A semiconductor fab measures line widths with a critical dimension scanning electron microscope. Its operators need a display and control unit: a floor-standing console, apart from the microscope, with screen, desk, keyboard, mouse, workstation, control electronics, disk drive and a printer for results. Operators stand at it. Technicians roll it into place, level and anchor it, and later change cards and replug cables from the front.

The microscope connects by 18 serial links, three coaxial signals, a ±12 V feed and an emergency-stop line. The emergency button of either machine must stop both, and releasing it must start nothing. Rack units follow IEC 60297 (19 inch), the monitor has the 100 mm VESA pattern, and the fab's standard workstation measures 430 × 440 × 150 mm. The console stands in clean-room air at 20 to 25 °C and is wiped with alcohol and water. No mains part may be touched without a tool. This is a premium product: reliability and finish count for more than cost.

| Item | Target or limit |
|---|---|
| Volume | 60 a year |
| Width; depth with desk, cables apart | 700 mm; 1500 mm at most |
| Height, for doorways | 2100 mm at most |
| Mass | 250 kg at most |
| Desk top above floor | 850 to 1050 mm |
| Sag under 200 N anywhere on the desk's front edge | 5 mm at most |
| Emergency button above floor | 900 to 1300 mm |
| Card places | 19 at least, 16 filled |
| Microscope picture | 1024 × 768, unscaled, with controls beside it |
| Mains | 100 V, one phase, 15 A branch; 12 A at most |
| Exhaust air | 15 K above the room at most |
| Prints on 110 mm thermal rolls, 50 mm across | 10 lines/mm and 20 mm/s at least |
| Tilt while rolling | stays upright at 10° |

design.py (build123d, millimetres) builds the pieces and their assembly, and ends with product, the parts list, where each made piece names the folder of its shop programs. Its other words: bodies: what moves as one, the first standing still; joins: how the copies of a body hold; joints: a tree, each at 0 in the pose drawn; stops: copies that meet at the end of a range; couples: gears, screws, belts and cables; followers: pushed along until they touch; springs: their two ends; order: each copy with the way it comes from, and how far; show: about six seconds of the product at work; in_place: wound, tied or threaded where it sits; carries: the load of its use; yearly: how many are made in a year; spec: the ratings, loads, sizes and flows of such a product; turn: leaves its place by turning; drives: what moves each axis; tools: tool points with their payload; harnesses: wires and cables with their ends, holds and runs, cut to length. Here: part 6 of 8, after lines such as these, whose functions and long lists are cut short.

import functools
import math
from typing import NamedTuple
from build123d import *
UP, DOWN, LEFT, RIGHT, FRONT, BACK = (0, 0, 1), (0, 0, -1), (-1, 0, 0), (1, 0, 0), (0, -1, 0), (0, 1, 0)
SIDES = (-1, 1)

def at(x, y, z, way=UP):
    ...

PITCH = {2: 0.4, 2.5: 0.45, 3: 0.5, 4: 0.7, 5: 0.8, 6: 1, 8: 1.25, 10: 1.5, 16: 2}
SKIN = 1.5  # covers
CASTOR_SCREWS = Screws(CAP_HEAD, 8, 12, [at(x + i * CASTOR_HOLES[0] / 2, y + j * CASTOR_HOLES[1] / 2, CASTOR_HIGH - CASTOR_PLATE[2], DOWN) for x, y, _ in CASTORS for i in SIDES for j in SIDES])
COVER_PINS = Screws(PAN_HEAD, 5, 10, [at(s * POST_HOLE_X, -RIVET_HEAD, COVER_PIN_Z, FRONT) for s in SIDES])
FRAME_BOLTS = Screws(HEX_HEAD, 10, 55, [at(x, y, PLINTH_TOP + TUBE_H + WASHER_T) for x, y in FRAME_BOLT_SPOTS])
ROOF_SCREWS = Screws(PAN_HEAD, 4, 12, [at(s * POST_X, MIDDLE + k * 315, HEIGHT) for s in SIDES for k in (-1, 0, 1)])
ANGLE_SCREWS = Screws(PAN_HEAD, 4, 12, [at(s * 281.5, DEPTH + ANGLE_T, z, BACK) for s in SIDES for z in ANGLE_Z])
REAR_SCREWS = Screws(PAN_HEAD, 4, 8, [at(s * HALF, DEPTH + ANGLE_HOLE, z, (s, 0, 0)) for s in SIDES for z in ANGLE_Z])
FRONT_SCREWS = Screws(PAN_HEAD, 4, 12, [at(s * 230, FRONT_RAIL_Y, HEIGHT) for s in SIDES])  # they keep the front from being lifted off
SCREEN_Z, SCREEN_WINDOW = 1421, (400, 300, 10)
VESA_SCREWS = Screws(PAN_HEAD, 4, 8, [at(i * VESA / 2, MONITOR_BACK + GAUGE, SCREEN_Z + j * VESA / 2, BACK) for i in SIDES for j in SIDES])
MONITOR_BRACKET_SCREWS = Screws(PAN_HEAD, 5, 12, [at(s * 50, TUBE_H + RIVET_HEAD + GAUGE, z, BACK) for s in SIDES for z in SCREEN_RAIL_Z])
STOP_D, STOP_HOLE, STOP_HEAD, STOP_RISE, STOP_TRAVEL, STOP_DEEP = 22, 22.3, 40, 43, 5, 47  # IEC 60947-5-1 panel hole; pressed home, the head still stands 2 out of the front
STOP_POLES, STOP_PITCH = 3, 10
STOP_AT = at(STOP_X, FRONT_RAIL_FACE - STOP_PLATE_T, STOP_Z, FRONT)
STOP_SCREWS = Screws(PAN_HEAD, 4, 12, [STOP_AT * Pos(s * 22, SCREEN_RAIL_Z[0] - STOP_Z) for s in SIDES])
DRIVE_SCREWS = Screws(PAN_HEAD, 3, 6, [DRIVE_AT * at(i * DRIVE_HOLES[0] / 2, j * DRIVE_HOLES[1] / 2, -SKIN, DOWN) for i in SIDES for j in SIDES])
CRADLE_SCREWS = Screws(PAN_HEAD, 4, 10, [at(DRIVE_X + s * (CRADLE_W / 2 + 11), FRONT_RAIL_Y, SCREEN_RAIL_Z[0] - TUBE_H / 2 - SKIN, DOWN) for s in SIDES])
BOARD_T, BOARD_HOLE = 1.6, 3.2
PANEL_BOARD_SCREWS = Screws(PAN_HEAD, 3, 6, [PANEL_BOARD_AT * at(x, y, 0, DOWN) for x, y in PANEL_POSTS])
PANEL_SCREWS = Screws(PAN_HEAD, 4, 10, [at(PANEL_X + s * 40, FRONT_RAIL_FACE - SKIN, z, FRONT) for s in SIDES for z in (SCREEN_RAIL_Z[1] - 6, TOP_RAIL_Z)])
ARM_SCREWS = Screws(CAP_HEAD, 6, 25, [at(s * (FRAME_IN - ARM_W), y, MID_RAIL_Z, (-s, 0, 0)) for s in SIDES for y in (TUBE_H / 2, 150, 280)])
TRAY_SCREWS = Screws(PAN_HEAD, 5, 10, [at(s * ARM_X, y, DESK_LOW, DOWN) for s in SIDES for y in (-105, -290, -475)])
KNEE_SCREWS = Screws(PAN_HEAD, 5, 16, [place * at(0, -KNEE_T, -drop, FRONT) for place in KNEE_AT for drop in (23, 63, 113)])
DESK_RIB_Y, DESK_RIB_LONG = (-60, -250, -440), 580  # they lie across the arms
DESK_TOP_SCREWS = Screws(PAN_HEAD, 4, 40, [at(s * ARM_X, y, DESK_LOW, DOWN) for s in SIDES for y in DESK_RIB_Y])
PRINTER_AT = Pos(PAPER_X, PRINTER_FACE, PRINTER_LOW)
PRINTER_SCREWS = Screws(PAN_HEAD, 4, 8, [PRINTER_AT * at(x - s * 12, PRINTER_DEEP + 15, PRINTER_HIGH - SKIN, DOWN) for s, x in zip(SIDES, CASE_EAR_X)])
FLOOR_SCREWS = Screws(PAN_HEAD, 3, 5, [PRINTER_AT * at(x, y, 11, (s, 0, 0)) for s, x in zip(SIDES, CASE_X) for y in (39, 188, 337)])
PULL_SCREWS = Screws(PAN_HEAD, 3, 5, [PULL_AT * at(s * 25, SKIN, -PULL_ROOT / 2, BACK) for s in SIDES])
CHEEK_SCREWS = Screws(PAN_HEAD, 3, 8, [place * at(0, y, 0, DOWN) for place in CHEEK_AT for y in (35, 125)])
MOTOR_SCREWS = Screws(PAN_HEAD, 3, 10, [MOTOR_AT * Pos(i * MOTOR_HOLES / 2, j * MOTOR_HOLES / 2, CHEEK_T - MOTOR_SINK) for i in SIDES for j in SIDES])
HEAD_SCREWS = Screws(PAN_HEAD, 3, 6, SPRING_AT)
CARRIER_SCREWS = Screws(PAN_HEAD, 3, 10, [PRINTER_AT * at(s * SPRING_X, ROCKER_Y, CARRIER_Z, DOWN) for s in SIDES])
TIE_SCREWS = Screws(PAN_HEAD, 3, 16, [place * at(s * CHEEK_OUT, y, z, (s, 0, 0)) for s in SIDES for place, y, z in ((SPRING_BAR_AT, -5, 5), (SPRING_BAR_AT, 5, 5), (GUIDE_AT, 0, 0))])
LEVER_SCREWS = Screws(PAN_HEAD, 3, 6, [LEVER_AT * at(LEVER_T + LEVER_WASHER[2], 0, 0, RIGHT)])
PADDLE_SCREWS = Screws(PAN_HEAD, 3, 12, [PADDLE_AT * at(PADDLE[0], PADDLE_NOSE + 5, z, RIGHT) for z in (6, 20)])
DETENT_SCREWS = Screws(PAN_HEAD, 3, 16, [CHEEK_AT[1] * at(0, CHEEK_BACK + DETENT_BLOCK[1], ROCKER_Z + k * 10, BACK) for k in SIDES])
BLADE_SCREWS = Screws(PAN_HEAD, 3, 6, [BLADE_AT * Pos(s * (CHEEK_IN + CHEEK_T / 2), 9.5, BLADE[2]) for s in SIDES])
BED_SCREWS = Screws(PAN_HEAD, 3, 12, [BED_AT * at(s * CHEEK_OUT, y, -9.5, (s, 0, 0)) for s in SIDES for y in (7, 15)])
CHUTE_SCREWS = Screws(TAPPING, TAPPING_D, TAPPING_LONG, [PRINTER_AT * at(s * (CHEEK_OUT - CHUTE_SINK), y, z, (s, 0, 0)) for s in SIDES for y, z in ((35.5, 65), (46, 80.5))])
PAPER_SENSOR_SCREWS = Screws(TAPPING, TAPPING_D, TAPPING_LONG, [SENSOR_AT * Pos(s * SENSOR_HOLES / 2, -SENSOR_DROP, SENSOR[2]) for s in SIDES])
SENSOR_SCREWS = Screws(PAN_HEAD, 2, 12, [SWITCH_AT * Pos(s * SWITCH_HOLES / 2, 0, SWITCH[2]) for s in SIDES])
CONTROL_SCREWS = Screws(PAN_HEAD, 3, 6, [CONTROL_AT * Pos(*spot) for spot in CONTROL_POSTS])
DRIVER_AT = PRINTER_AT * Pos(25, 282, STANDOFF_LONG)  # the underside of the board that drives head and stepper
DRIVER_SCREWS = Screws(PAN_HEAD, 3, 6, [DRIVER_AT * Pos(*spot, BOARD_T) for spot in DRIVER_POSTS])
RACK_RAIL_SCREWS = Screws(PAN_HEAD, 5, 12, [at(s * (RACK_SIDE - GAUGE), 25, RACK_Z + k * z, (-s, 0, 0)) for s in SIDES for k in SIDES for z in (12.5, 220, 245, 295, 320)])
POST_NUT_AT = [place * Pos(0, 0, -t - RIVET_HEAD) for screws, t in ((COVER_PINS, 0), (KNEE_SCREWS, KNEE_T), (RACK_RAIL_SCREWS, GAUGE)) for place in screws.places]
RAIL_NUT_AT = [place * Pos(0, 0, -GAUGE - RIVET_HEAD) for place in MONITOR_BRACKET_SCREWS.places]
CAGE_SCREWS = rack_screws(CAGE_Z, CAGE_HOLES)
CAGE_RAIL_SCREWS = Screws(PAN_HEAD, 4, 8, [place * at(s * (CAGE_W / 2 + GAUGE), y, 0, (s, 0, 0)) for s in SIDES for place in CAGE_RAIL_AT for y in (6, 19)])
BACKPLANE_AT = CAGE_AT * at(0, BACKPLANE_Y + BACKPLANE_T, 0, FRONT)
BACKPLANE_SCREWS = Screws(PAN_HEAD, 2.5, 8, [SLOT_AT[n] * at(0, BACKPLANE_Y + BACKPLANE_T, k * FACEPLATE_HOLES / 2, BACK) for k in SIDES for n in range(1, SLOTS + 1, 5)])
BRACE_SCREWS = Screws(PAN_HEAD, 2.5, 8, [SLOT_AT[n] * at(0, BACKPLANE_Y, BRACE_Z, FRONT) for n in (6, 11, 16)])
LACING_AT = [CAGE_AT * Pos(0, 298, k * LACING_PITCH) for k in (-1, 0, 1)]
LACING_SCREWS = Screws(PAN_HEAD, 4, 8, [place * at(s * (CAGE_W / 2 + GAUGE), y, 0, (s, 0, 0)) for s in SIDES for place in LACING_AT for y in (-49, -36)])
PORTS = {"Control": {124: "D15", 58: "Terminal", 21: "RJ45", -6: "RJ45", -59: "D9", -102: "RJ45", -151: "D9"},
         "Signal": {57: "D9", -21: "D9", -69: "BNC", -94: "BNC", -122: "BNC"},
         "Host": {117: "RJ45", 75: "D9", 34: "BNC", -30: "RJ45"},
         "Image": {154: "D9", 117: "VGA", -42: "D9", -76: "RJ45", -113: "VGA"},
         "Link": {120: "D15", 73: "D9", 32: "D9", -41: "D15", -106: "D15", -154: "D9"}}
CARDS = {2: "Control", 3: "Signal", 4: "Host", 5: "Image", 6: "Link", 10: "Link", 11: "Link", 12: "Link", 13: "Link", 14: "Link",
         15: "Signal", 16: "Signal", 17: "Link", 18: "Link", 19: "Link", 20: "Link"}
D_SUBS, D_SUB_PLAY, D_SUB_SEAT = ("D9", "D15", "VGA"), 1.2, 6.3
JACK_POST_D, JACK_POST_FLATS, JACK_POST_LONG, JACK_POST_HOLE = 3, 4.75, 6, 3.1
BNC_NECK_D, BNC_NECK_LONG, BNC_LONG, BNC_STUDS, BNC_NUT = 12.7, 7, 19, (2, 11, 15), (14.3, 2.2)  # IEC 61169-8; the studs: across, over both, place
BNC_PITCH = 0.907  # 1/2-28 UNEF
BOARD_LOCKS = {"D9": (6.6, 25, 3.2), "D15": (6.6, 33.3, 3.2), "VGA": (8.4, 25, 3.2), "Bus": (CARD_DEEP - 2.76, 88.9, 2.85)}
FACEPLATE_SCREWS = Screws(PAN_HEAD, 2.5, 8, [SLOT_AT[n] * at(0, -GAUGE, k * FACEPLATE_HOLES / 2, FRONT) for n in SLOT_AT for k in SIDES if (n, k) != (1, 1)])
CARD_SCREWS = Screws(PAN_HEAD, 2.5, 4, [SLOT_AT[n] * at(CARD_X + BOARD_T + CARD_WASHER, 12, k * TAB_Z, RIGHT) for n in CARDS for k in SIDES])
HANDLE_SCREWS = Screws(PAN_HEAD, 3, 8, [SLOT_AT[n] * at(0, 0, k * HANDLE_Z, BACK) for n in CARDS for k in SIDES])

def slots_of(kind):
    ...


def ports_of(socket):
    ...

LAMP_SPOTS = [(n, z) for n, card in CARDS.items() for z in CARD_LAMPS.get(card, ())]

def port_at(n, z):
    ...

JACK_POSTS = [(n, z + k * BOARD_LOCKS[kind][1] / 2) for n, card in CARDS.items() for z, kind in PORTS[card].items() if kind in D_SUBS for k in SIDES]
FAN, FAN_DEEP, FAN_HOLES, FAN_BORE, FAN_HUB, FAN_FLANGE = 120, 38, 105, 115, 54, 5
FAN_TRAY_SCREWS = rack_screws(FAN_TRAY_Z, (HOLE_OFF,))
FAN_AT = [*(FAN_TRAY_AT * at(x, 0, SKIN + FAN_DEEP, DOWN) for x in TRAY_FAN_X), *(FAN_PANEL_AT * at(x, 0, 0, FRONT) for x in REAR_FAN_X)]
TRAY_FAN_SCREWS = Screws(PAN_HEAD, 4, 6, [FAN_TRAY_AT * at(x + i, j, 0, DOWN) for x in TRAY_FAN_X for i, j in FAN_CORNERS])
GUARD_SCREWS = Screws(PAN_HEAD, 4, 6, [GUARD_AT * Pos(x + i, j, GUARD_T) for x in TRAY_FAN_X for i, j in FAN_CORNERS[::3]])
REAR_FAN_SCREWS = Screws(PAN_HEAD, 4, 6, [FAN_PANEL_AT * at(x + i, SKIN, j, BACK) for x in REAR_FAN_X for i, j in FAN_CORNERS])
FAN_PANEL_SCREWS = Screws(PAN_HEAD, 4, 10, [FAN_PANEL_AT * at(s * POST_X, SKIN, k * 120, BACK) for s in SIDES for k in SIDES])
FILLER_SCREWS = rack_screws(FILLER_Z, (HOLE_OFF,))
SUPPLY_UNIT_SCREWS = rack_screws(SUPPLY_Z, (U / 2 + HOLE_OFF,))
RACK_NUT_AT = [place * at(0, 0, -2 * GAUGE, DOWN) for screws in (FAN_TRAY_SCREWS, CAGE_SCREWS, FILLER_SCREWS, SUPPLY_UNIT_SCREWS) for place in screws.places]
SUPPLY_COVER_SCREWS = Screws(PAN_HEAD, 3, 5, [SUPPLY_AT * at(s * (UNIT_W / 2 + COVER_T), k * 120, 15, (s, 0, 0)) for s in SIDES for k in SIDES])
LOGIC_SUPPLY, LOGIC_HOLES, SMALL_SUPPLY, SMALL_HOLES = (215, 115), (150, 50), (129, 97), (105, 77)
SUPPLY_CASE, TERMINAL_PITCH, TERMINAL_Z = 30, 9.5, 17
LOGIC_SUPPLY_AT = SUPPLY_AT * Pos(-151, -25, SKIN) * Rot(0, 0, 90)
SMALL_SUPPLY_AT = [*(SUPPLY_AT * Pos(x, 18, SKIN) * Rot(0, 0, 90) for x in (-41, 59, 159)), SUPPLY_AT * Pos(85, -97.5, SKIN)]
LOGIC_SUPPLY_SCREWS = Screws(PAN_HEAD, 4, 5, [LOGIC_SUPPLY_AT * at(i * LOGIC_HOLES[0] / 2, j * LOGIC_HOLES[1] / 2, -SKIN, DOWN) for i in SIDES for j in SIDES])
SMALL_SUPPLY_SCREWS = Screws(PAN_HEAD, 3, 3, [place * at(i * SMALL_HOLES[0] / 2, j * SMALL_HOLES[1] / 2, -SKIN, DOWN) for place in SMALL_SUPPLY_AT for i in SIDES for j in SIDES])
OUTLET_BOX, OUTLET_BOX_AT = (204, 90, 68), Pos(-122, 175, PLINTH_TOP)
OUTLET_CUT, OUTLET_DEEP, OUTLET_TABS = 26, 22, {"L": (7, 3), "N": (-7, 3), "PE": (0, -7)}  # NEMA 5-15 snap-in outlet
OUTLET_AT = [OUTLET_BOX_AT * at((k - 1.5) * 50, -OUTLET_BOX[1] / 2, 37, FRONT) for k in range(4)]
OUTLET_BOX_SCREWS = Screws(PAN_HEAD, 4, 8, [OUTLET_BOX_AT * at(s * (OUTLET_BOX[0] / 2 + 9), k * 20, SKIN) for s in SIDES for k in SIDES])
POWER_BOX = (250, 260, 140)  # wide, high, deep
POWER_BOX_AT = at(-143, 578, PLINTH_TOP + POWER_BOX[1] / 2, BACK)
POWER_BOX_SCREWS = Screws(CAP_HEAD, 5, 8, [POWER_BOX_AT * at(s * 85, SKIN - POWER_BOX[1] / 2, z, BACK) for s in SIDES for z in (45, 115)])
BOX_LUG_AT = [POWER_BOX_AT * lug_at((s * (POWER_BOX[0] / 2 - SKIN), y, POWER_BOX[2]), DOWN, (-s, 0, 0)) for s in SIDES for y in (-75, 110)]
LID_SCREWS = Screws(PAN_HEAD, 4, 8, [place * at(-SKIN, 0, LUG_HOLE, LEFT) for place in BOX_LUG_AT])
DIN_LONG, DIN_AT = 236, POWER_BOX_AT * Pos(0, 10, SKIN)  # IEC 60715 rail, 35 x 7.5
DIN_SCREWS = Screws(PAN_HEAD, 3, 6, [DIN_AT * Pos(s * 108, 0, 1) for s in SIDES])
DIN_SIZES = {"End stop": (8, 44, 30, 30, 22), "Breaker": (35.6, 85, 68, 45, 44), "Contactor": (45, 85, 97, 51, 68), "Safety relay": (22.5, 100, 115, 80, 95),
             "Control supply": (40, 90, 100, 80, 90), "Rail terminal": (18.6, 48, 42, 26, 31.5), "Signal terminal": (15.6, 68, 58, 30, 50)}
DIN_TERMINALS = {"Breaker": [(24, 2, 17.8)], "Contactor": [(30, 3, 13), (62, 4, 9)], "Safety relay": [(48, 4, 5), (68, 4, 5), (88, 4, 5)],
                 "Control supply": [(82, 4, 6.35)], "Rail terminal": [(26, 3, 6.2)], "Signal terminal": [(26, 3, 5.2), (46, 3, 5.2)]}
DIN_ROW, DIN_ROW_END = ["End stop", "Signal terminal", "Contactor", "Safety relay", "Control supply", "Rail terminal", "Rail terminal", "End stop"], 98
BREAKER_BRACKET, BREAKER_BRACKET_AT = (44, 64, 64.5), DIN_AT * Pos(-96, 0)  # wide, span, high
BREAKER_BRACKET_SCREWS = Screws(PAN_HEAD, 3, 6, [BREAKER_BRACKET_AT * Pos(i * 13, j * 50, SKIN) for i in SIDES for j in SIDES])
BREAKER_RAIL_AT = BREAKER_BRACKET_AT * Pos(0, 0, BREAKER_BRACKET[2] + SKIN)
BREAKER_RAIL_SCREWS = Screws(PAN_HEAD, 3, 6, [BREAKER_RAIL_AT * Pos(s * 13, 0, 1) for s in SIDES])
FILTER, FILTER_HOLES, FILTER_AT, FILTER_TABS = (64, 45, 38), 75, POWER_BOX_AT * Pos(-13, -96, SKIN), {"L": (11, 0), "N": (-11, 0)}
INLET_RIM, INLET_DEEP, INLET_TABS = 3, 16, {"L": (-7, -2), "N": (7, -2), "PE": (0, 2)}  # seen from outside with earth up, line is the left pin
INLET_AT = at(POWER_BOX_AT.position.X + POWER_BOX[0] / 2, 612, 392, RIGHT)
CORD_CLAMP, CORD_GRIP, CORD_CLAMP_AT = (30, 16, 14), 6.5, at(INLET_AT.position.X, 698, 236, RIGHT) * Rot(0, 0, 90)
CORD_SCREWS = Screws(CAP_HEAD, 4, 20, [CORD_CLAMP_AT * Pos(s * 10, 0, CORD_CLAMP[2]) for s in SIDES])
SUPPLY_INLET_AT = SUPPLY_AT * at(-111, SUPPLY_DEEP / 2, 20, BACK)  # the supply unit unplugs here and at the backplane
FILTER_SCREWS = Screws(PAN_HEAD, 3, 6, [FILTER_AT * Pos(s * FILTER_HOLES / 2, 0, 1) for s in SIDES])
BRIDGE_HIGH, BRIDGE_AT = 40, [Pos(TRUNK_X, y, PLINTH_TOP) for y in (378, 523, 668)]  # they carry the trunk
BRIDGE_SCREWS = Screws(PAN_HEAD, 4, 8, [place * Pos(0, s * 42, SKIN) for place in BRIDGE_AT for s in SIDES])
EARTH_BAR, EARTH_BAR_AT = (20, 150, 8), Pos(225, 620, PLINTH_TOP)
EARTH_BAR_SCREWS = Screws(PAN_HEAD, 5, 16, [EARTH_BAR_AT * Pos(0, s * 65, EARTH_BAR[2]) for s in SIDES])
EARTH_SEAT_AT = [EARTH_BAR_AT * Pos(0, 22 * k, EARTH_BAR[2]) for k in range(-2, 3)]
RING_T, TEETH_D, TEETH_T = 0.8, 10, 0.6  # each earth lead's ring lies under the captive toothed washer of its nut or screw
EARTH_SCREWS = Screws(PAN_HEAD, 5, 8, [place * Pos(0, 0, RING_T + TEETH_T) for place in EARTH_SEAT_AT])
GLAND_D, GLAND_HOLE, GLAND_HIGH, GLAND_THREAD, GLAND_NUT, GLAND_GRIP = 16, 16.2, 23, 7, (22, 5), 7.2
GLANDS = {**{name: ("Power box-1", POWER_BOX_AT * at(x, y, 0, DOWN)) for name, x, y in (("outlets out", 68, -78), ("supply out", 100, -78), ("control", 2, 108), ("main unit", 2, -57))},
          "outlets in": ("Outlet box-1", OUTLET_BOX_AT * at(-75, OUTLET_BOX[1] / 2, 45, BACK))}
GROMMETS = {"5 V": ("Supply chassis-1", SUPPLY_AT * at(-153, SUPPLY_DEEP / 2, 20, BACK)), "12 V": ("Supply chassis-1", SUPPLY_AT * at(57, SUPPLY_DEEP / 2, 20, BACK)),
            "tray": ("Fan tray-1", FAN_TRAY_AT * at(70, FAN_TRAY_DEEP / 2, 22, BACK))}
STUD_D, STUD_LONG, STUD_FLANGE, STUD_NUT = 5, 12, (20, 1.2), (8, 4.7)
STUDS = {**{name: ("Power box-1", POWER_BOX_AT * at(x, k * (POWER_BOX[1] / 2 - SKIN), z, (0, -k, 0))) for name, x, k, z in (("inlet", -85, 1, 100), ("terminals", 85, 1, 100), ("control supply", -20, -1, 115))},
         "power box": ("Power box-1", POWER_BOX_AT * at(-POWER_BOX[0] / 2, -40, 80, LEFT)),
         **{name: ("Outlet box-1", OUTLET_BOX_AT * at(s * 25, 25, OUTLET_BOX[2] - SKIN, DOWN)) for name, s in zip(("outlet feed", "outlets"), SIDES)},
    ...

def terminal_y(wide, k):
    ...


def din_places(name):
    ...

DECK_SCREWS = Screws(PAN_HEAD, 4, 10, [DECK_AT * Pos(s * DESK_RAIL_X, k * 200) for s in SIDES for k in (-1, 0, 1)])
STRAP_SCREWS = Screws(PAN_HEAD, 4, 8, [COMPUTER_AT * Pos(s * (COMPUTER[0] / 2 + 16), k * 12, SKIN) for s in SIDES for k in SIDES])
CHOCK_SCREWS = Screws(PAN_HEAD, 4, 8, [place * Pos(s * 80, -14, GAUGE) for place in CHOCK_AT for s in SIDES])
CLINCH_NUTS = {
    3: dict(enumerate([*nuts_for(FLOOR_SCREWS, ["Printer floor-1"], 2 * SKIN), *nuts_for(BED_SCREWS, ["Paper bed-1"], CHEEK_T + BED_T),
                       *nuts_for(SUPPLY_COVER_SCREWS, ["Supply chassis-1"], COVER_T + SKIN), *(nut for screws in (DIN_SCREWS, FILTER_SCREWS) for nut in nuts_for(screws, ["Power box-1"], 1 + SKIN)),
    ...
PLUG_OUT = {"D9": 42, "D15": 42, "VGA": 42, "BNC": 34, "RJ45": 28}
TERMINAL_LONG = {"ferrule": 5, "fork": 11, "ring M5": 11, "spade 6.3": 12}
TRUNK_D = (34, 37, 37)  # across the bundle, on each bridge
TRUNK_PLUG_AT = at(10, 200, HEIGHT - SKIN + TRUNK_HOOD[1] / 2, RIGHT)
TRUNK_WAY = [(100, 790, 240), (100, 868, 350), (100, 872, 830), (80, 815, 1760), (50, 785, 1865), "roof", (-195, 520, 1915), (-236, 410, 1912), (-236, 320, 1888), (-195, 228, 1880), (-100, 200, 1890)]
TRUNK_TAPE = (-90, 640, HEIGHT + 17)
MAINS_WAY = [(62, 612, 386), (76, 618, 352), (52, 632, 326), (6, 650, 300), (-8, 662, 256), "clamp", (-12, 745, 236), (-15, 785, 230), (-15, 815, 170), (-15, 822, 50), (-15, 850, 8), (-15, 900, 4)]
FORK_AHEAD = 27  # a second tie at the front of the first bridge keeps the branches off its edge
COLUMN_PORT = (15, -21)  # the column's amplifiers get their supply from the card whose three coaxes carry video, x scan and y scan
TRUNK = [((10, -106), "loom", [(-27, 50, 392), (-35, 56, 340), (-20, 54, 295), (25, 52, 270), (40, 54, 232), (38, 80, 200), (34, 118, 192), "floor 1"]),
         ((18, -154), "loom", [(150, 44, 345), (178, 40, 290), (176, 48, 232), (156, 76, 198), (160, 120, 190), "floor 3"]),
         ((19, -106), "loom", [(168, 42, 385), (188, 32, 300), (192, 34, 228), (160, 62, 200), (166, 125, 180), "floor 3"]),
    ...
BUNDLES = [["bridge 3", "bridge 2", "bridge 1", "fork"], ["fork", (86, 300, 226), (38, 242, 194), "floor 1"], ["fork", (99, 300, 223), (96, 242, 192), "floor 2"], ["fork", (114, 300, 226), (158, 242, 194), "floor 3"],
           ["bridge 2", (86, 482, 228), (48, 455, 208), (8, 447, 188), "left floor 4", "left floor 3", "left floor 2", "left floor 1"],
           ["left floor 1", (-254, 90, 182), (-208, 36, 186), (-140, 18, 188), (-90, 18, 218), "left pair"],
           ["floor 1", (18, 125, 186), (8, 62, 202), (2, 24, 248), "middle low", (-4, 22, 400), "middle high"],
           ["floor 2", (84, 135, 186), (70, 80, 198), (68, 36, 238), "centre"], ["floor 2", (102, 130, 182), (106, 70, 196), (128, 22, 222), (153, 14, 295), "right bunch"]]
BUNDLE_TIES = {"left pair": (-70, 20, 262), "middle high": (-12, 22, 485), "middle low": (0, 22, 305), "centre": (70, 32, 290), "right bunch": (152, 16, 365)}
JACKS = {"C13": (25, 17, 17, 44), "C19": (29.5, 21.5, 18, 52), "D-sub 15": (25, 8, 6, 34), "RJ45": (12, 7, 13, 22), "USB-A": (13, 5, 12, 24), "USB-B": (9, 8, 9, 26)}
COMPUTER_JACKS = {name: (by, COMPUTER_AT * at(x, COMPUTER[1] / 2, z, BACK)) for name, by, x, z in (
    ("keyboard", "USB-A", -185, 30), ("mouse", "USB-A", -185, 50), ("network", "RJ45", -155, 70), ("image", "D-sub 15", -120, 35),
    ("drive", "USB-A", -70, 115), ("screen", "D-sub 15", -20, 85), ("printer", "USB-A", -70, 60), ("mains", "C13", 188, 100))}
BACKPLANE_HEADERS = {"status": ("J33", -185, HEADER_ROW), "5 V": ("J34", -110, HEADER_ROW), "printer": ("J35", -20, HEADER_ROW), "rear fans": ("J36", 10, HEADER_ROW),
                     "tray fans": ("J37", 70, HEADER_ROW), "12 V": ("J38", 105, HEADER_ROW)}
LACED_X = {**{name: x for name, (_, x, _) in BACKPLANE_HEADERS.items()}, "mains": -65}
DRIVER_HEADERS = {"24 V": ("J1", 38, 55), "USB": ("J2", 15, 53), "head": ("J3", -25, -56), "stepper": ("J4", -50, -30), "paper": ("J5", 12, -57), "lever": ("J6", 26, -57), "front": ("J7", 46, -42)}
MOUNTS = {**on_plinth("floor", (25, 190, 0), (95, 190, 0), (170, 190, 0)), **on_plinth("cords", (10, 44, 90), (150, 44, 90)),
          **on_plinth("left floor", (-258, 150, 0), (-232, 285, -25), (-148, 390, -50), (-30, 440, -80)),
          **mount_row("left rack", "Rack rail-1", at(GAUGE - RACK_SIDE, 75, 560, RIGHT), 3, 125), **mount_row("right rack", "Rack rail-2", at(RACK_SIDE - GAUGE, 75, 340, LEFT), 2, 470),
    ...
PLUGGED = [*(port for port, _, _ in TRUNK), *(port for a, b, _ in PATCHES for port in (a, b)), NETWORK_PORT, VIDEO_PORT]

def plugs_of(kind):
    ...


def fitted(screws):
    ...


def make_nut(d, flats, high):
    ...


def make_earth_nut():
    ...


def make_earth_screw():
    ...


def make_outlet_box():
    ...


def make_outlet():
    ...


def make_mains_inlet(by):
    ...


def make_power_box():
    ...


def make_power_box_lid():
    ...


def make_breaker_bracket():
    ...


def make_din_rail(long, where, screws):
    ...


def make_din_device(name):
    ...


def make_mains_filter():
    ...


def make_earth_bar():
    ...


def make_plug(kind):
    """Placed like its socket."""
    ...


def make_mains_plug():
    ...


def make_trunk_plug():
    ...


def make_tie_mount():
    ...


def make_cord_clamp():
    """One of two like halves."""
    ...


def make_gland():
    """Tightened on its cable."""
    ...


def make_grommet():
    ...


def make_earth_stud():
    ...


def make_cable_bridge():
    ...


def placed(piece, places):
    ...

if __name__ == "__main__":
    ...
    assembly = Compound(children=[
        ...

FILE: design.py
        *fitted(SUPPLY_COVER_SCREWS),  # Supply cover screw
        *fitted(SUPPLY_UNIT_SCREWS),  # Supply unit screw
        OUTLET_BOX_AT * make_outlet_box(),  # Outlet box-1
        *placed(make_outlet(), OUTLET_AT),  # Outlet
        *fitted(OUTLET_BOX_SCREWS),  # Outlet box screw
        POWER_BOX_AT * make_power_box(),  # Power box-1
        *fitted(POWER_BOX_SCREWS),  # Power box screw
        POWER_BOX_AT * Pos(0, 0, POWER_BOX[2]) * make_power_box_lid(),  # Power box lid-1
        *fitted(LID_SCREWS),  # Lid screw
        DIN_AT * make_din_rail(DIN_LONG, DIN_AT, DIN_SCREWS),  # DIN rail-1
        BREAKER_BRACKET_AT * make_breaker_bracket(),  # Breaker bracket-1
        *fitted(BREAKER_BRACKET_SCREWS),  # Breaker bracket screw
        BREAKER_RAIL_AT * make_din_rail(BREAKER_BRACKET[0], BREAKER_RAIL_AT, BREAKER_RAIL_SCREWS),  # Breaker rail-1
        *fitted(BREAKER_RAIL_SCREWS),  # Breaker rail screw
        *fitted(DIN_SCREWS),  # DIN rail screw
        *placed(make_din_device("End stop"), din_places("End stop")),  # End stop
        *placed(make_din_device("Breaker"), din_places("Breaker")),  # Breaker
        *placed(make_din_device("Contactor"), din_places("Contactor")),  # Contactor
        *placed(make_din_device("Safety relay"), din_places("Safety relay")),  # Safety relay
        *placed(make_din_device("Control supply"), din_places("Control supply")),  # Control supply
        *placed(make_din_device("Rail terminal"), din_places("Rail terminal")),  # Rail terminal
        *placed(make_din_device("Signal terminal"), din_places("Signal terminal")),  # Signal terminal
        FILTER_AT * make_mains_filter(),  # Mains filter-1
        INLET_AT * make_mains_inlet("C19"),  # Mains inlet-1
        *placed(make_cord_clamp(), [CORD_CLAMP_AT, CORD_CLAMP_AT * at(0, 0, CORD_CLAMP[2], DOWN)]),  # Cord clamp
        *fitted(CORD_SCREWS),  # Cord clamp screw
        SUPPLY_INLET_AT * make_mains_inlet("C13"),  # Supply inlet-1
        *fitted(FILTER_SCREWS),  # Filter screw
        EARTH_BAR_AT * make_earth_bar(),  # Earth bar-1
        *fitted(EARTH_BAR_SCREWS),  # Earth bar screw
        *placed(make_earth_screw(), EARTH_SCREWS.places),  # Earth screw

        *placed(make_earth_stud(), [place for _, place in STUDS.values()]),  # Earth stud
        *placed(make_earth_nut(), [place * Pos(0, 0, STUD_FLANGE[1] + RING_T + TEETH_T) for _, place in STUDS.values()]),  # Earth nut

        *placed(make_plug("D9"), [port_at(*port) for port in plugs_of("D9")]),  # D9 plug
        *placed(make_plug("D15"), [port_at(*port) for port in plugs_of("D15")]),  # D15 plug
        *placed(make_plug("VGA"), [port_at(*port) for port in plugs_of("VGA")]),  # VGA plug
        *placed(make_plug("BNC"), [port_at(*port) for port in plugs_of("BNC")]),  # BNC plug
        *placed(make_plug("RJ45"), [port_at(*port) for port in plugs_of("RJ45")]),  # RJ45 plug
        *placed(make_mains_plug(), [place * Pos(0, 0, 2) for place in OUTLET_AT[2:]]),  # Mains plug
        TRUNK_PLUG_AT * make_trunk_plug(),  # Trunk plug-1
        *placed(make_cable_bridge(), BRIDGE_AT),  # Cable bridge
        *placed(make_tie_mount(), [place for _, place in MOUNTS.values()]),  # Tie mount
        *placed(make_gland(), [place for _, place in GLANDS.values()]),  # Cable gland
        *placed(make_nut(GLAND_D, *GLAND_NUT), [place * at(0, 0, -SKIN, DOWN) for _, place in GLANDS.values()]),  # Gland nut
        *placed(make_grommet(), [place for _, place in GROMMETS.values()]),  # Grommet
        *fitted(BRIDGE_SCREWS),  # Bridge screw
    ])


# ======== The product

SCREW_SETS = {
    "Castor screw": CASTOR_SCREWS, "Frame bolt": FRAME_BOLTS, "Lower cover screw": COVER_PINS, "Roof screw": ROOF_SCREWS, "Rear cover screw": REAR_SCREWS,
    "Front panel screw": FRONT_SCREWS, "Monitor screw": VESA_SCREWS, "Monitor bracket screw": MONITOR_BRACKET_SCREWS, "Stop plate screw": STOP_SCREWS,
    "Drive screw": DRIVE_SCREWS, "Cradle screw": CRADLE_SCREWS, "Indicator board screw": PANEL_BOARD_SCREWS, "Indicator plate screw": PANEL_SCREWS,
    "Deck screw": DECK_SCREWS, "Strap screw": STRAP_SCREWS, "Arm screw": ARM_SCREWS, "Desk bracket screw": KNEE_SCREWS, "Tray screw": TRAY_SCREWS,
    "Desk top screw": DESK_TOP_SCREWS, "Printer screw": PRINTER_SCREWS, "Printer floor screw": FLOOR_SCREWS, "Cheek screw": CHEEK_SCREWS, "Motor screw": MOTOR_SCREWS,
    "Head screw": HEAD_SCREWS, "Carrier screw": CARRIER_SCREWS, "Lever screw": LEVER_SCREWS, "Tie screw": TIE_SCREWS, "Pull screw": PULL_SCREWS,
    "Paddle screw": PADDLE_SCREWS, "Blade screw": BLADE_SCREWS, "Bed screw": BED_SCREWS, "Sensor screw": SENSOR_SCREWS, "Driver board screw": DRIVER_SCREWS,
    "Chute screw": CHUTE_SCREWS, "Paper sensor screw": PAPER_SENSOR_SCREWS, "Detent screw": DETENT_SCREWS,
    "Printer board screw": CONTROL_SCREWS, "Rack rail screw": RACK_RAIL_SCREWS, "Cage rail screw": CAGE_RAIL_SCREWS, "Backplane screw": BACKPLANE_SCREWS,
    "Brace screw": BRACE_SCREWS, "Lacing bar screw": LACING_SCREWS, "Cage screw": CAGE_SCREWS, "Card screw": CARD_SCREWS, "Handle screw": HANDLE_SCREWS,
    "Faceplate screw": FACEPLATE_SCREWS, "Fan tray screw": FAN_TRAY_SCREWS,
    "Fan panel screw": FAN_PANEL_SCREWS, "Tray fan screw": TRAY_FAN_SCREWS, "Guard screw": GUARD_SCREWS, "Rear fan screw": REAR_FAN_SCREWS, "Rack panel screw": FILLER_SCREWS,
    "Logic supply screw": LOGIC_SUPPLY_SCREWS, "Small supply screw": SMALL_SUPPLY_SCREWS, "Supply cover screw": SUPPLY_COVER_SCREWS,
    "Supply unit screw": SUPPLY_UNIT_SCREWS, "Outlet box screw": OUTLET_BOX_SCREWS, "Power box screw": POWER_BOX_SCREWS, "Lid screw": LID_SCREWS,
    "Breaker bracket screw": BREAKER_BRACKET_SCREWS, "Breaker rail screw": BREAKER_RAIL_SCREWS,
    "DIN rail screw": DIN_SCREWS, "Filter screw": FILTER_SCREWS, "Earth bar screw": EARTH_BAR_SCREWS, "Earth screw": EARTH_SCREWS, "Bridge screw": BRIDGE_SCREWS,
    "Cover angle screw": ANGLE_SCREWS, "Computer stop screw": CHOCK_SCREWS, "Cord clamp screw": CORD_SCREWS}
IVORY, BLACK, CHROMATE = "#dedcd3 paint", "#121316 paint", "#b4b088 zinc"
CASTOR = "swivel castor 75 x 32 polyurethane, plate 90 x 70, 150 kg, side brake at the front"
STOP_BUTTON = "emergency stop button 22 mm, 40 mm head, twist release, 3 NC"
KEY_SWITCH = "panel key switch 19 mm, 2 positions, maintained, 1 NO, 24 V 2 A"
LCD = "LCD monitor 18.1 inch 1280 x 1024, 100 V 50 W, VESA 100"
STEPPER = "NEMA stepper motor 14, 35 x 34, D shaft 5, 0.18 N m"
AXIAL_FAN = "axial fan with brushless motor 120 x 120 x 38, 24 V 7 W, 185 m3/h, frame tapped M4"
BANANA = "banana socket 4 mm, M8 thread, uninsulated"
PLUNGER = "spring plunger M8 x 16 with a rolling ball of 4.5, stroke 1.5, 18 to 31 N, with thread lock"
HEAD_SWITCH = "subminiature microswitch with lever, 20 x 10, gold contacts 0.1 A, solder"
GLAND = "nylon strain relief gland M16 x 1.5 with lock nut, for cable of 5 to 8"
SOCKETS = {"D9": ("D-sub 9", "black", 8), "D15": ("D-sub 15", "black", 11), "VGA": ("D-sub HD15", "#2a55a8", 9), "RJ45": ("RJ45", "black", 4),
           "BNC": ("BNC", "dark grey", 10), "Terminal": ("pluggable 3.81 8-way", "#1f9a78", 4)}


def made(material, finish, *names):
    return {name: {"folder": name.lower().replace(" ", "_"), "material": material, "finish": finish} for name in names}


def bought(what, material, finish, grams, *threads, **more):
    return {"bought": what, "material": material, "finish": finish, "grams": grams, **({"threads": list(threads)} if threads else {}), **more}


def thread(male, d, z0, z1, x=0, y=0, pitch=None):
    return {"male": male, "d": d, "pitch": pitch or PITCH[d], "from": [x, y, z0], "to": [x, y, z1]}


def tapped(d, pattern, z0, z1):
    return [thread(False, d, z0, z1, i * pattern[0] / 2, j * pattern[1] / 2) for i in SIDES for j in SIDES]


def lock_threads(kind, male, z0, z1):
    return [thread(male, JACK_POST_D, z0, z1, y=k * BOARD_LOCKS[kind][1] / 2) for k in SIDES if kind in D_SUBS]


def socket_threads(kind):
    return [thread(True, BNC_NECK_D, 0, BNC_NECK_LONG, pitch=BNC_PITCH)] if kind == "BNC" else lock_threads(kind, False, 0, -JACK_POST_LONG)


def copies(name, count=None, first=1):
    return [f"{name}-{k}" for k in range(first, first + (count or len(SCREW_SETS[name].places)))]


def put(names, way=None, travel=None):
    return {"put": [names] if isinstance(names, str) else names, **({"from": way, "travel": travel} if way else {})}


def group(name, *steps):
    return {"group": name, "steps": list(steps)}


def point(place, x=0, y=0, z=0):
    return [round(v, 3) for v in (place * Pos(x, y, z)).position]


def axis(place, sign=1):
    return tuple(round(sign * v, 5) + 0.0 for v in place.z_axis.direction)


def screw_in(name, *further):
    """A step for each way from which the screws of that name come; further moves lead out of a tight place."""
    screws, ways = SCREW_SETS[name], {}
    for copy, place in zip(copies(name), screws.places):
        ways.setdefault(axis(place), []).append(copy)
    return [{"put": names, "path": [list(Vector(way) * (screws.length + 2)), *further]} if further else put(names, way, screws.length + 2) for way, names in ways.items()]


def numbered(piece, fittings, name):
    return f"{piece}-{list(fittings).index(name) + 1}"


def fit(piece, fittings, hosts, travel=10, *further):
    """A step for each fitting on those hosts, along its axis and then by the further moves."""
    return [{"put": [f"{piece}-{k}"], "path": [list(Vector(axis(place)) * travel), *further]} for k, (host, place) in enumerate(fittings.values(), 1) if host.startswith(hosts)]


def press_nuts(hosts):
    return [step for d, nuts in CLINCH_NUTS.items() for step in fit(f"Clinch nut M{d}", nuts, hosts, 4)]


def stick_mounts(hosts):
    return fit("Tie mount", MOUNTS, hosts)


def weld_studs(hosts):
    return fit("Earth stud", STUDS, hosts)


def fit_out(hosts, *further):
    """Glands, grommets, the earth studs' nuts and tie mounts; further moves lead the glands' nuts out of a box."""
    return [*fit("Cable gland", GLANDS, hosts), *fit("Gland nut", GLANDS, hosts, -10, *further), *fit("Grommet", GROMMETS, hosts),
            *fit("Earth nut", STUDS, hosts, STUD_LONG), *stick_mounts(hosts)]


def joined(how, firsts, seconds):
    return [[a, b, how] for a in firsts for b in seconds]


def joined_to_hosts(how, piece, fittings):
    return [[f"{piece}-{k}", host, how] for k, (host, _) in enumerate(fittings.values(), 1)]


def joint(name, kind, place, sign=1, on="cabinet", **more):
    return {"name": name, "type": kind, "on": on, "moves": name, "at": point(place), "axis": axis(place, sign), **more}


def socket_at(n, z):
    kind = PORTS[CARDS[n]][z]
    return f"{kind} socket-{ports_of(kind).index((n, z)) + 1}"


def plug_at(n, z):
    kind = PORTS[CARDS[n]][z]
    return f"{kind} plug-{plugs_of(kind).index((n, z)) + 1}"


def card_end(n, z, moulded=False):
    kind = PORTS[CARDS[n]][z]
    by = "mould" if moulded else {"D9": "D-sub 9", "D15": "D-sub 15", "VGA": "D-sub 15"}.get(kind, kind)
    return {"on": socket_at(n, z), "drawn": plug_at(n, z), "by": by, "at": point(port_at(n, z), z=PLUG_OUT[kind]), "out": FRONT, "keyed": "numbered sleeves"}


def clear_of_plug(n, z):
    return point(port_at(n, z), 0, -3, PLUG_OUT[PORTS[CARDS[n]][z]] + 20)


def jack_end(on, socket):
    by, place = socket
    return {"on": on, "by": by, "at": point(place), "out": axis(place), "row": RIGHT, "keyed": "numbered sleeves"}


def computer_end(name):
    return jack_end("Workstation-1", COMPUTER_JACKS[name])


def fan_end(k, out):
    return {"on": f"Fan motor frame-{k}", "by": "lead", "at": list(Vector(*point(FAN_AT[k - 1], z=FAN_FLANGE / 2)) + Vector(out) * FAN / 2), "out": out, "row": RIGHT, "pitch": 1.6}


def header_end(board, place, header, out, high):
    """The plug's wires start so high over the header's middle."""
    ref, x, y = header
    return {"board": board, "ref": ref, "start": Vector(point(place, x, y)) + Vector(out) * high}


def backplane_end(name, high=10):
    return header_end("Backplane-1", BACKPLANE_AT, BACKPLANE_HEADERS[name], BACK, high)


def driver_end(name, out=UP, high=8.5, over=0):
    return header_end("Driver board-1", DRIVER_AT * Pos(0, 0, BOARD_T + over), DRIVER_HEADERS[name], out, high)


def wire_ends(on, by, out, pins):
    middle = sum(map(Vector, pins.values()), Vector()) / len(pins)
    return {"on": on, "by": by, "at": point(Pos(middle)), "out": out, "pins": pins}


def tab_end(on, place, spots, sign=1):
    return wire_ends(on, "spade 6.3", axis(place, sign), {name: point(place, *spot) for name, spot in spots.items()})


def din_end(name, side, poles, row=0, copy=1):
    """side 1 is the top; poles names the terminals of the row in turn, with a dash for a free one."""
    depth, count, pitch = DIN_TERMINALS[name][row]
    place = din_places(name)[copy - 1] * Pos(0, side * DIN_SIZES[name][1] / 2, depth)
    return wire_ends(f"{name}-{copy}", "ferrule", (0, 0, side), {pole: point(place, (k - (count - 1) / 2) * pitch) for k, pole in enumerate(poles.split()) if pole != "-"})


def supply_end(on, poles):
    """The terminals in turn are L, N, earth, then the minus ones and the plus ones."""
    place, (long, wide) = SUPPLIES[on]
    return {**wire_ends(on, "fork", axis(place * at(0, 0, 0, RIGHT)), {pole: point(place, long / 2 - 8.5, terminal_y(wide, k), TERMINAL_Z) for k, pole in enumerate(poles.split()) if pole != "-"}), "row": UP}


def tier_ends(side):
    return {tier: din_end("Signal terminal", side, poles, row) for row, (tier, poles) in enumerate(STOP_TIERS.items())}


def stop_end(side):
    return wire_ends("Emergency stop contacts-1", "ferrule", (0, 0, side), {str(k + 1): point(STOP_AT, (k - 1) * STOP_PITCH, 19 * side, 8 - STOP_DEEP) for k in range(STOP_POLES)})


def lead_end(on, place, pitch=1.3):
    return {"on": on, "by": "lead", "at": point(place), "out": axis(place), "row": axis(place * at(0, 0, 0, RIGHT)), "pitch": pitch}


def ring_end(on, place, out):
    return {"on": on, "by": "ring M5", "at": point(place), "out": out, "row": axis(place)}


def stud_end(name, out):
    return ring_end(numbered("Earth stud", STUDS, name), STUDS[name][1] * Pos(0, 0, STUD_FLANGE[1]), out)


def bar_end(k, out):
    return ring_end(f"Earth screw-{k}", EARTH_SEAT_AT[k - 1], out)


def strip_end(gland, inside=14):
    place = GLANDS[gland][1]
    return {"by": "strip", "at": point(place, z=-inside), "along": axis(place, -1)}


def glands(*names):
    return {name: {"by": numbered("Cable gland", GLANDS, name), "at": point(GLANDS[name][1], z=GLAND_HIGH - 5), "along": axis(GLANDS[name][1])} for name in names}


def laced(lead, high, bars=(1, 2, 3), **more):
    return {f"bar {k}": {"tie": f"Lacing bar-{k}", "at": point(LACING_AT[k - 1], LACED_X[lead], high), "along": UP, **more} for k in bars}


def in_printer(*spots):
    return [tuple(point(PRINTER_AT, *spot)) for spot in spots]


def mains(stage, amps, *ends, poles=("L", "N")):
    """Wires from end to end; the live nets are named for the stage of the supply."""
    return [[pole if pole == "PE" else f"{pole}{stage}", f"{a}.{pole}", f"{b}.{pole}", f"1.5 mm2 {CORES[pole]}", amps * (pole != "PE")] for a, b in zip(ends, ends[1:]) for pole in poles]


def earth(start, end, size=1.5):
    return ["PE", start, end, f"{size} mm2 {CORES['PE']}"]


def mains_cable(amps):
    return {"kind": "3x1.5 grey mains cable", "d": 7.1, "from": "near", "to": "far", "cores": [[pole if pole == "PE" else f"{pole}3", pole, pole, colour, amps * (pole != "PE")] for pole, colour in CORES.items()]}


def feed_ends(k, **more):
    """A feed's cores end in rail terminal k; the earth core has a way of its own, with slack, so that it lets go last."""
    return {name: {**din_end("Rail terminal", -1, poles, copy=k), **more} for name, poles in (("block", "L N -"), ("block earth", "- - PE"))}


def feed_wires(amps, loads):
    """The earth core goes to a stud of its own, and the loads take their earth from a second one."""
    return [*mains(3, amps, "block", "near"), *mains(3, amps, "far", loads[0]), *mains(3, amps, *loads, poles=CORES),
            earth("block earth.PE", "near.PE"), earth("far.PE", "feed stud.1"), earth(f"{loads[-1]}.PE", "stud.1")]


def fan_wires(net, *fans):
    """Each fan has its own pair of pins: the plus ones come first."""
    return [[name, f"backplane.{k + (pin - 1) * len(fans)}", f"{fan}.{pin}", f"AWG26 {colour}", 0.3] for k, fan in enumerate(fans, 1) for name, pin, colour in ((net, 1, "red"), ("GND", 2, "black"))]


def row_of(name):
    return [mount for mount in MOUNTS if mount.rstrip("123456789") == f"{name} "]


def ties(*names, high):
    return {name: {"tie": numbered("Tie mount", MOUNTS, name), "at": point(MOUNTS[name][1], z=high), "along": list(MOUNTS[name][1].y_axis.direction)} for name in names}


def cable(kind, d, start, end, amps=0.1):
    return {"kind": kind, "d": d, "from": start, "to": end, "amps": amps}


def card_cable(port, colour, start, end, cores):
    kind, d = {"BNC": ("coax", 5), "D9": ("data cable, 5x0.14 screened", 7), "D15": ("data cable, 14x0.14 screened twisted-pair", 7)}[PORTS[CARDS[port[0]]][port[1]]]
    return {"kind": f"{colour} {kind}", "d": d, "from": start, "to": end, "cores": cores}


def crossed_cores(n, z):
    """From card to card each output goes to its input; a signal card's 12 V pins stay open."""
    pins = {line: str(pin) for pin, line in LINK_PINS[PORTS[CARDS[n]][z]].items()}
    mates = {line: CROSSED[line[:3]] + line[3:] for line in pins}
    return [[line if line == mate else f"{line}>{mate}", pins[line], pins[mate], LOOM_COLOURS[i % len(LOOM_COLOURS)], 0.03] for i, (line, mate) in enumerate(mates.items())]


def harness(name, after, ends, holds, runs, covers=(), dressed=(), **wiring):
    """Runs name ends, holds and the points between them; the dressed ones are bent by hand. Each stretch is cut to the length of its way, with 2 % for free curves."""
    spots = {key: Vector(*hold["at"]) for key, hold in holds.items()}
    for key, end in ends.items():
        long = JACKS[end["by"]][3] if end.get("by") in JACKS and "drawn" not in end else TERMINAL_LONG.get(end.get("by"), 0)
        spots[key] = end.pop("start") if "board" in end else Vector(*end["at"]) + Vector(end.get("out", UP)) * long
    laid = []
    for k, run in enumerate([*runs, *dressed]):
        via, stops = [run[0]], [i for i, item in enumerate(run) if isinstance(item, str)]
        for i, j in zip(stops, stops[1:]):
            way = [spots[run[i]], *map(Vector, run[i + 1:j]), spots[run[j]]]
            via += [round(sum((b - a).length for a, b in zip(way, way[1:])) * (1.02 if j > i + 1 and k < len(runs) else 1.005)), *map(list, run[i + 1:j]), run[j]]
        laid.append({"via": via, "cover": covers[k]} if k < len(covers) else via if k < len(runs) else {"via": via, "dressed": True})
    return {"name": name, "after": after, "ends": ends, "holds": holds, "runs": laid, **wiring}


def card_parts(n):
    """Board, faceplate, sockets and lamps, bus plugs, screws, handles and handle screws of the card in slot n."""
    kind, i = CARDS[n], list(CARDS).index(n) + 1
    k = slots_of(kind).index(n) + 1
    lamps = [f"Card lamp-{j}" for j, (slot, _) in enumerate(LAMP_SPOTS, 1) if slot == n]
    return (f"{kind} card-{k}", f"{kind} faceplate-{k}", [socket_at(n, z) for z in PORTS[kind]] + lamps, [f"Bus plug-{i}", f"Picture plug-{i}"],
            *(copies(name, 2, 2 * i - 1) for name in ("Card screw", "Card handle", "Handle screw")))


def card_joins(n):
    board, plate, sockets, plugs, _, handles, _ = card_parts(n)
    return joined("solder", sockets + plugs, [board]) + joined("press", handles, [plate])


def card_steps(n):
    board, plate, sockets, plugs, screws, handles, handle_screws = card_parts(n)
    locks = [f"{name}-{k}" for name, spots in (("Jack post", JACK_POSTS), ("BNC nut", ports_of("BNC"))) for k, (slot, _) in enumerate(spots, 1) if slot == n]
    return [group(f"card {n}", put(board), put(sockets + plugs, RIGHT, 10), put(plate, FRONT, 25), put(locks, FRONT, 20), put(screws, RIGHT, 8),
                  put(handles, FRONT, 8), put(handle_screws, BACK, 10)),
            put(f"@card {n}", FRONT, 260)]


SIDE_RAILS = [["Bottom rail-1", "Desk rail-1", "Top rail-1"], ["Bottom rail-2", "Desk rail-2", "Top rail-2"]]
FRONT_POSTS, REAR_POSTS = ["Left post-1", "Right post-1"], copies("Rear post", 2)
FRONT_RAILS = ["Sill-1", "Lower screen rail-1", "Upper screen rail-1", "Head rail-1"]
RIVET_NUTS = dict(enumerate([*((FRONT_POSTS[place.position.X > 0], place) for place in POST_NUT_AT), *((FRONT_RAILS[1 + (place.position.Z > SCREEN_Z)], place) for place in RAIL_NUT_AT)]))
RACK_NUTS = dict(enumerate((f"Rack rail-{1 + (place.position.X > 0)}", place) for place in RACK_NUT_AT))
SLEEVES, BOSSES = [copies("Bolt sleeve", 3, first) for first in (1, 4)], copies("Arm boss", 2)
BOX_LUGS, FRONT_HOOKS = copies("Lug", len(BOX_LUG_AT)), ["Left front hook-1", "Right front hook-1"]
# What is welded to the skin of each side panel, and the hook on its front stiffener
SIDE_PARTS = [(copies("Panel stiffener", 2, 2 * k + 1) + [f"Panel hook-{4 * k + i}" for i in (1, 2, 4)], f"Panel hook-{4 * k + 3}") for k in (0, 1)]

DESK_RIBS, LACING_BARS = copies("Desk rib", len(DESK_RIB_Y)), copies("Lacing bar", len(LACING_AT))
FORKS, CHEEKS = copies("Braked fork", 2) + copies("Castor fork", 2), ["Gear cheek-1", "Lever cheek-1"]
DIN_COPIES = [f"{name}-{DIN_ROW[:k + 1].count(name)}" for k, name in enumerate(DIN_ROW)]
BACKPLANE_SOCKETS = copies("Bus socket", len(CARDS)) + copies("Picture socket", len(CARDS))
INDICATOR_PARTS = [*copies("Status lamp", 4), *copies("Key body", 4), "Potentiometer-1"]
FANS = [f"fan {k}" for k in range(1, len(FAN_AT) + 1)]
CORES = {"L": "brown", "N": "blue", "PE": "green-yellow"}
# The button's third contact lies in the main unit's emergency-off loop, and two contacts of the main unit's relay lie in the console's two channels: net, tier, pole, colour
STOP_LINE = [("S1_BUTTON", "lower", "1", "brown"), ("S2_BUTTON", "lower", "2", "yellow"), ("EMO_BACK", "lower", "3", "white"),
             ("S12", "upper", "4", "grey"), ("S22", "upper", "5", "violet"), ("EMO_OUT", "upper", "6", "orange")]
STOP_TIERS = {"lower": "1 2 3", "upper": "4 5 6"}
RACKED = {"after": "Supply unit screw-1"}  # the supply unit is wired and closed on the bench; its leads are tied and plugged once it is in the rack
LINK_PINS = {"D9": {2: "TXD", 3: "RXD", 5: "GND", 7: "CTS", 8: "RTS"},
             "D15": {8: "GND", **{k + first: line + pole for k, line in enumerate(("TXD", "RXD", "RTS", "CTS", "DTR", "DSR")) for first, pole in ((1, "_P"), (9, "_N"))}}}
LOOM_COLOURS = ("brown", "red", "orange", "yellow", "violet", "grey", "white")
LOOMS = {k: (PORTS[CARDS[n]][z], way) for k, ((n, z), colour, way) in enumerate(TRUNK, 1) if colour == "loom"}
LOOM_CABLES = {"D9": ("5x0.14 screened grey cable", 4.7), "D15": ("14x0.14 screened twisted-pair grey cable", 6.6)}
# The trunk plug's twelve modules. A: stop line. B: column supply. C: three coaxial contacts. D to M, 25 ways each: two links, from contacts 1 and 16 on,
# in the order of the card's pins. The cables' screens are clamped to the frames' earth bars, and at the cards to the plugs' shells
TRUNK_WAYS = 11 * 25 + 3 * 2
LINK_SEATS = {"D15": [(module, 0) for module in "DEFGHJKL"], "D9": [*((module, 15) for module in "DEFGHJKLM"), ("M", 0)]}
TRUNK_CABLES = {kind: [k for k, ((n, z), _, _) in enumerate(TRUNK, 1) if PORTS[CARDS[n]][z] == kind and (n, z) != COLUMN_PORT] for kind in (*LINK_PINS, "BNC")}
LINK_CORES = {k: [[f"X{k}_{line}", str(pin), f"{module}{before + pin}", LOOM_COLOURS[i % len(LOOM_COLOURS)], 0.03] for i, (pin, line) in enumerate(pins.items())]
              for kind, pins in LINK_PINS.items() for k, (module, before) in zip(TRUNK_CABLES[kind], LINK_SEATS[kind], strict=True)}
COAX_CORES = {k: [[net, "1", f"C{i}", "white", 0.03], [f"{net}_SCREEN", "2", f"C{i}S", "black", 0.03]] for i, (k, net) in enumerate(zip(TRUNK_CABLES["BNC"], ("VIDEO", "X_SCAN", "Y_SCAN")), 1)}
TRUNK_CORES = {**LINK_CORES, **COAX_CORES}
CROSSED = {"TXD": "RXD", "RXD": "TXD", "RTS": "CTS", "CTS": "RTS", "DTR": "DSR", "DSR": "DTR", "GND": "GND"}
COLUMN_CORES = [[f"COLUMN_{line}", str(pin), f"B{pin}", colour, 1 if line in ("+12V", "-12V", "GND") else 0.03]
                for (pin, line), colour in zip({1: "+12V", **LINK_PINS["D9"], 9: "-12V"}.items(), LOOM_COLOURS)]
SUPPLIES = {"Logic supply-1": (LOGIC_SUPPLY_AT, LOGIC_SUPPLY), **{name: (place, SMALL_SUPPLY) for name, place in zip(copies("Analogue supply", 2) + copies("Auxiliary supply", 2), SMALL_SUPPLY_AT)}}
SUPPLY_INPUTS = {f"supply {k}": supply_end(name, "L N PE") for k, name in enumerate(SUPPLIES, 1)}
OUTLET_ENDS = {f"outlet {k}": tab_end(f"Outlet-{k}", place * Pos(0, 0, -OUTLET_DEEP), OUTLET_TABS, -1) for k, place in enumerate(OUTLET_AT, 1)}


def loops(ends, *bow):
    """A run from each end to the next; the bow's points count from both ends towards the middle."""
    return [[a, *(tuple(Vector(ends[a]["at"]) + (x, y, z)) for x, y, z in bow), *(tuple(Vector(ends[b]["at"]) + (-x, y, z)) for x, y, z in bow[::-1]), b] for a, b in zip(ends, list(ends)[1:])]


HARNESSES = [
    harness("Trunk", "Trunk plug-1",
            {"main": {"on": "Trunk plug-1", "drawn": "Trunk plug-1", "by": f"heavy-duty {TRUNK_WAYS}", "amps": 4, "at": point(TRUNK_PLUG_AT), "out": LEFT},
             **{f"x{k}": card_end(*port, colour == "loom") for k, (port, colour, _) in enumerate(TRUNK, 1)},
             **{f"jacket {k}": {"by": "strip", "at": way[-2], "along": FRONT} for k, (_, way) in LOOMS.items()}, "near": strip_end("main unit"), **tier_ends(-1)},
            {"roof": {"by": "tape", "on": "Roof-1", "at": TRUNK_TAPE, "along": (1, 1, 0)}, **glands("main unit"), **ties(*row_of("floor"), high=14.5), **ties(*row_of("left floor"), high=13.5),
             **{f"bridge {k}": {"tie": f"Cable bridge-{k}", "at": point(place, z=BRIDGE_HIGH + SKIN + d / 2), "along": BACK} for k, (place, d) in enumerate(zip(BRIDGE_AT, TRUNK_D), 1)},
             "fork": {"tie": "Cable bridge-1", "at": point(BRIDGE_AT[0], 0, -FORK_AHEAD, BRIDGE_HIGH + SKIN + TRUNK_D[0] / 2), "along": BACK},
             **{name: {"at": spot, "along": DOWN} for name, spot in BUNDLE_TIES.items()}},
            [["bridge 3", *TRUNK_WAY, "main"], *BUNDLES, *([f"x{k}", clear_of_plug(*TRUNK[k - 1][0]), *way[:-2], f"jacket {k}"] for k, (_, way) in LOOMS.items()),
             *([f"jacket {k}", way[-1]] for k, (_, way) in LOOMS.items()), *([f"x{k}", clear_of_plug(*port), *way] for k, (port, _, way) in enumerate(TRUNK, 1) if k not in LOOMS),
             ["near", "main unit", (-143, 510, 238), (-120, 455, 212), (-78, 434, 192), "left floor 4"]],
            ["sleeve", *["ties"] * len(BUNDLES), *["twisted"] * len(LOOMS)],
            dressed=[["near", (-143, 602, 243), (-128, 600, 243), (-92, 597, 243), (-81, 606, 256), "lower"], ["near", (-145, 620, 244), (-130, 642, 250), (-94, 640, 250), (-81, 628, 258), "upper"]],
            cables=[*(card_cable(port, colour, f"x{k}", "main", TRUNK_CORES[k]) for k, (port, colour, _) in enumerate(TRUNK, 1) if k not in LOOMS and port != COLUMN_PORT),
                    {"kind": "7x0.34 screened black cable", "d": 7, "from": f"x{PLUGGED.index(COLUMN_PORT) + 1}", "to": "main", "cores": COLUMN_CORES},
                    *({"kind": LOOM_CABLES[kind][0], "d": LOOM_CABLES[kind][1], "from": f"jacket {k}", "to": "main", "cores": TRUNK_CORES[k]} for k, (kind, _) in LOOMS.items()),
                    {"kind": "6x0.34 screened grey cable", "d": 7, "from": "near", "to": "main", "cores": [[net, pole, f"A{pole}", colour, 0.05] for net, _, pole, colour in STOP_LINE]}],
            wires=[*([net, f"{tier}.{pole}", f"near.{pole}", f"AWG22 {colour}", 0.05] for net, tier, pole, colour in STOP_LINE),
                   *([net, f"x{k}.{pin}", f"jacket {k}.{pin}", f"AWG26 {colour}", amps] for k in LOOMS for net, pin, _, colour, amps in TRUNK_CORES[k])]),
    harness("Mains feed", "Cord clamp-1",
            {"inlet": {**jack_end("Mains inlet-1", ("C19", INLET_AT * Pos(0, 0, INLET_RIM))), "row": BACK}, "power unit": {"by": "open", "at": MAINS_WAY[-1], "out": FRONT}},
            {"clamp": {"by": "Cord clamp-2", "at": point(CORD_CLAMP_AT, z=CORD_CLAMP[2] / 2), "along": BACK}},
            [["inlet", *MAINS_WAY[:-1], "power unit"]], cables=[cable("3x1.5 black mains cable", 7.1, "power unit", "inlet", 10)]),
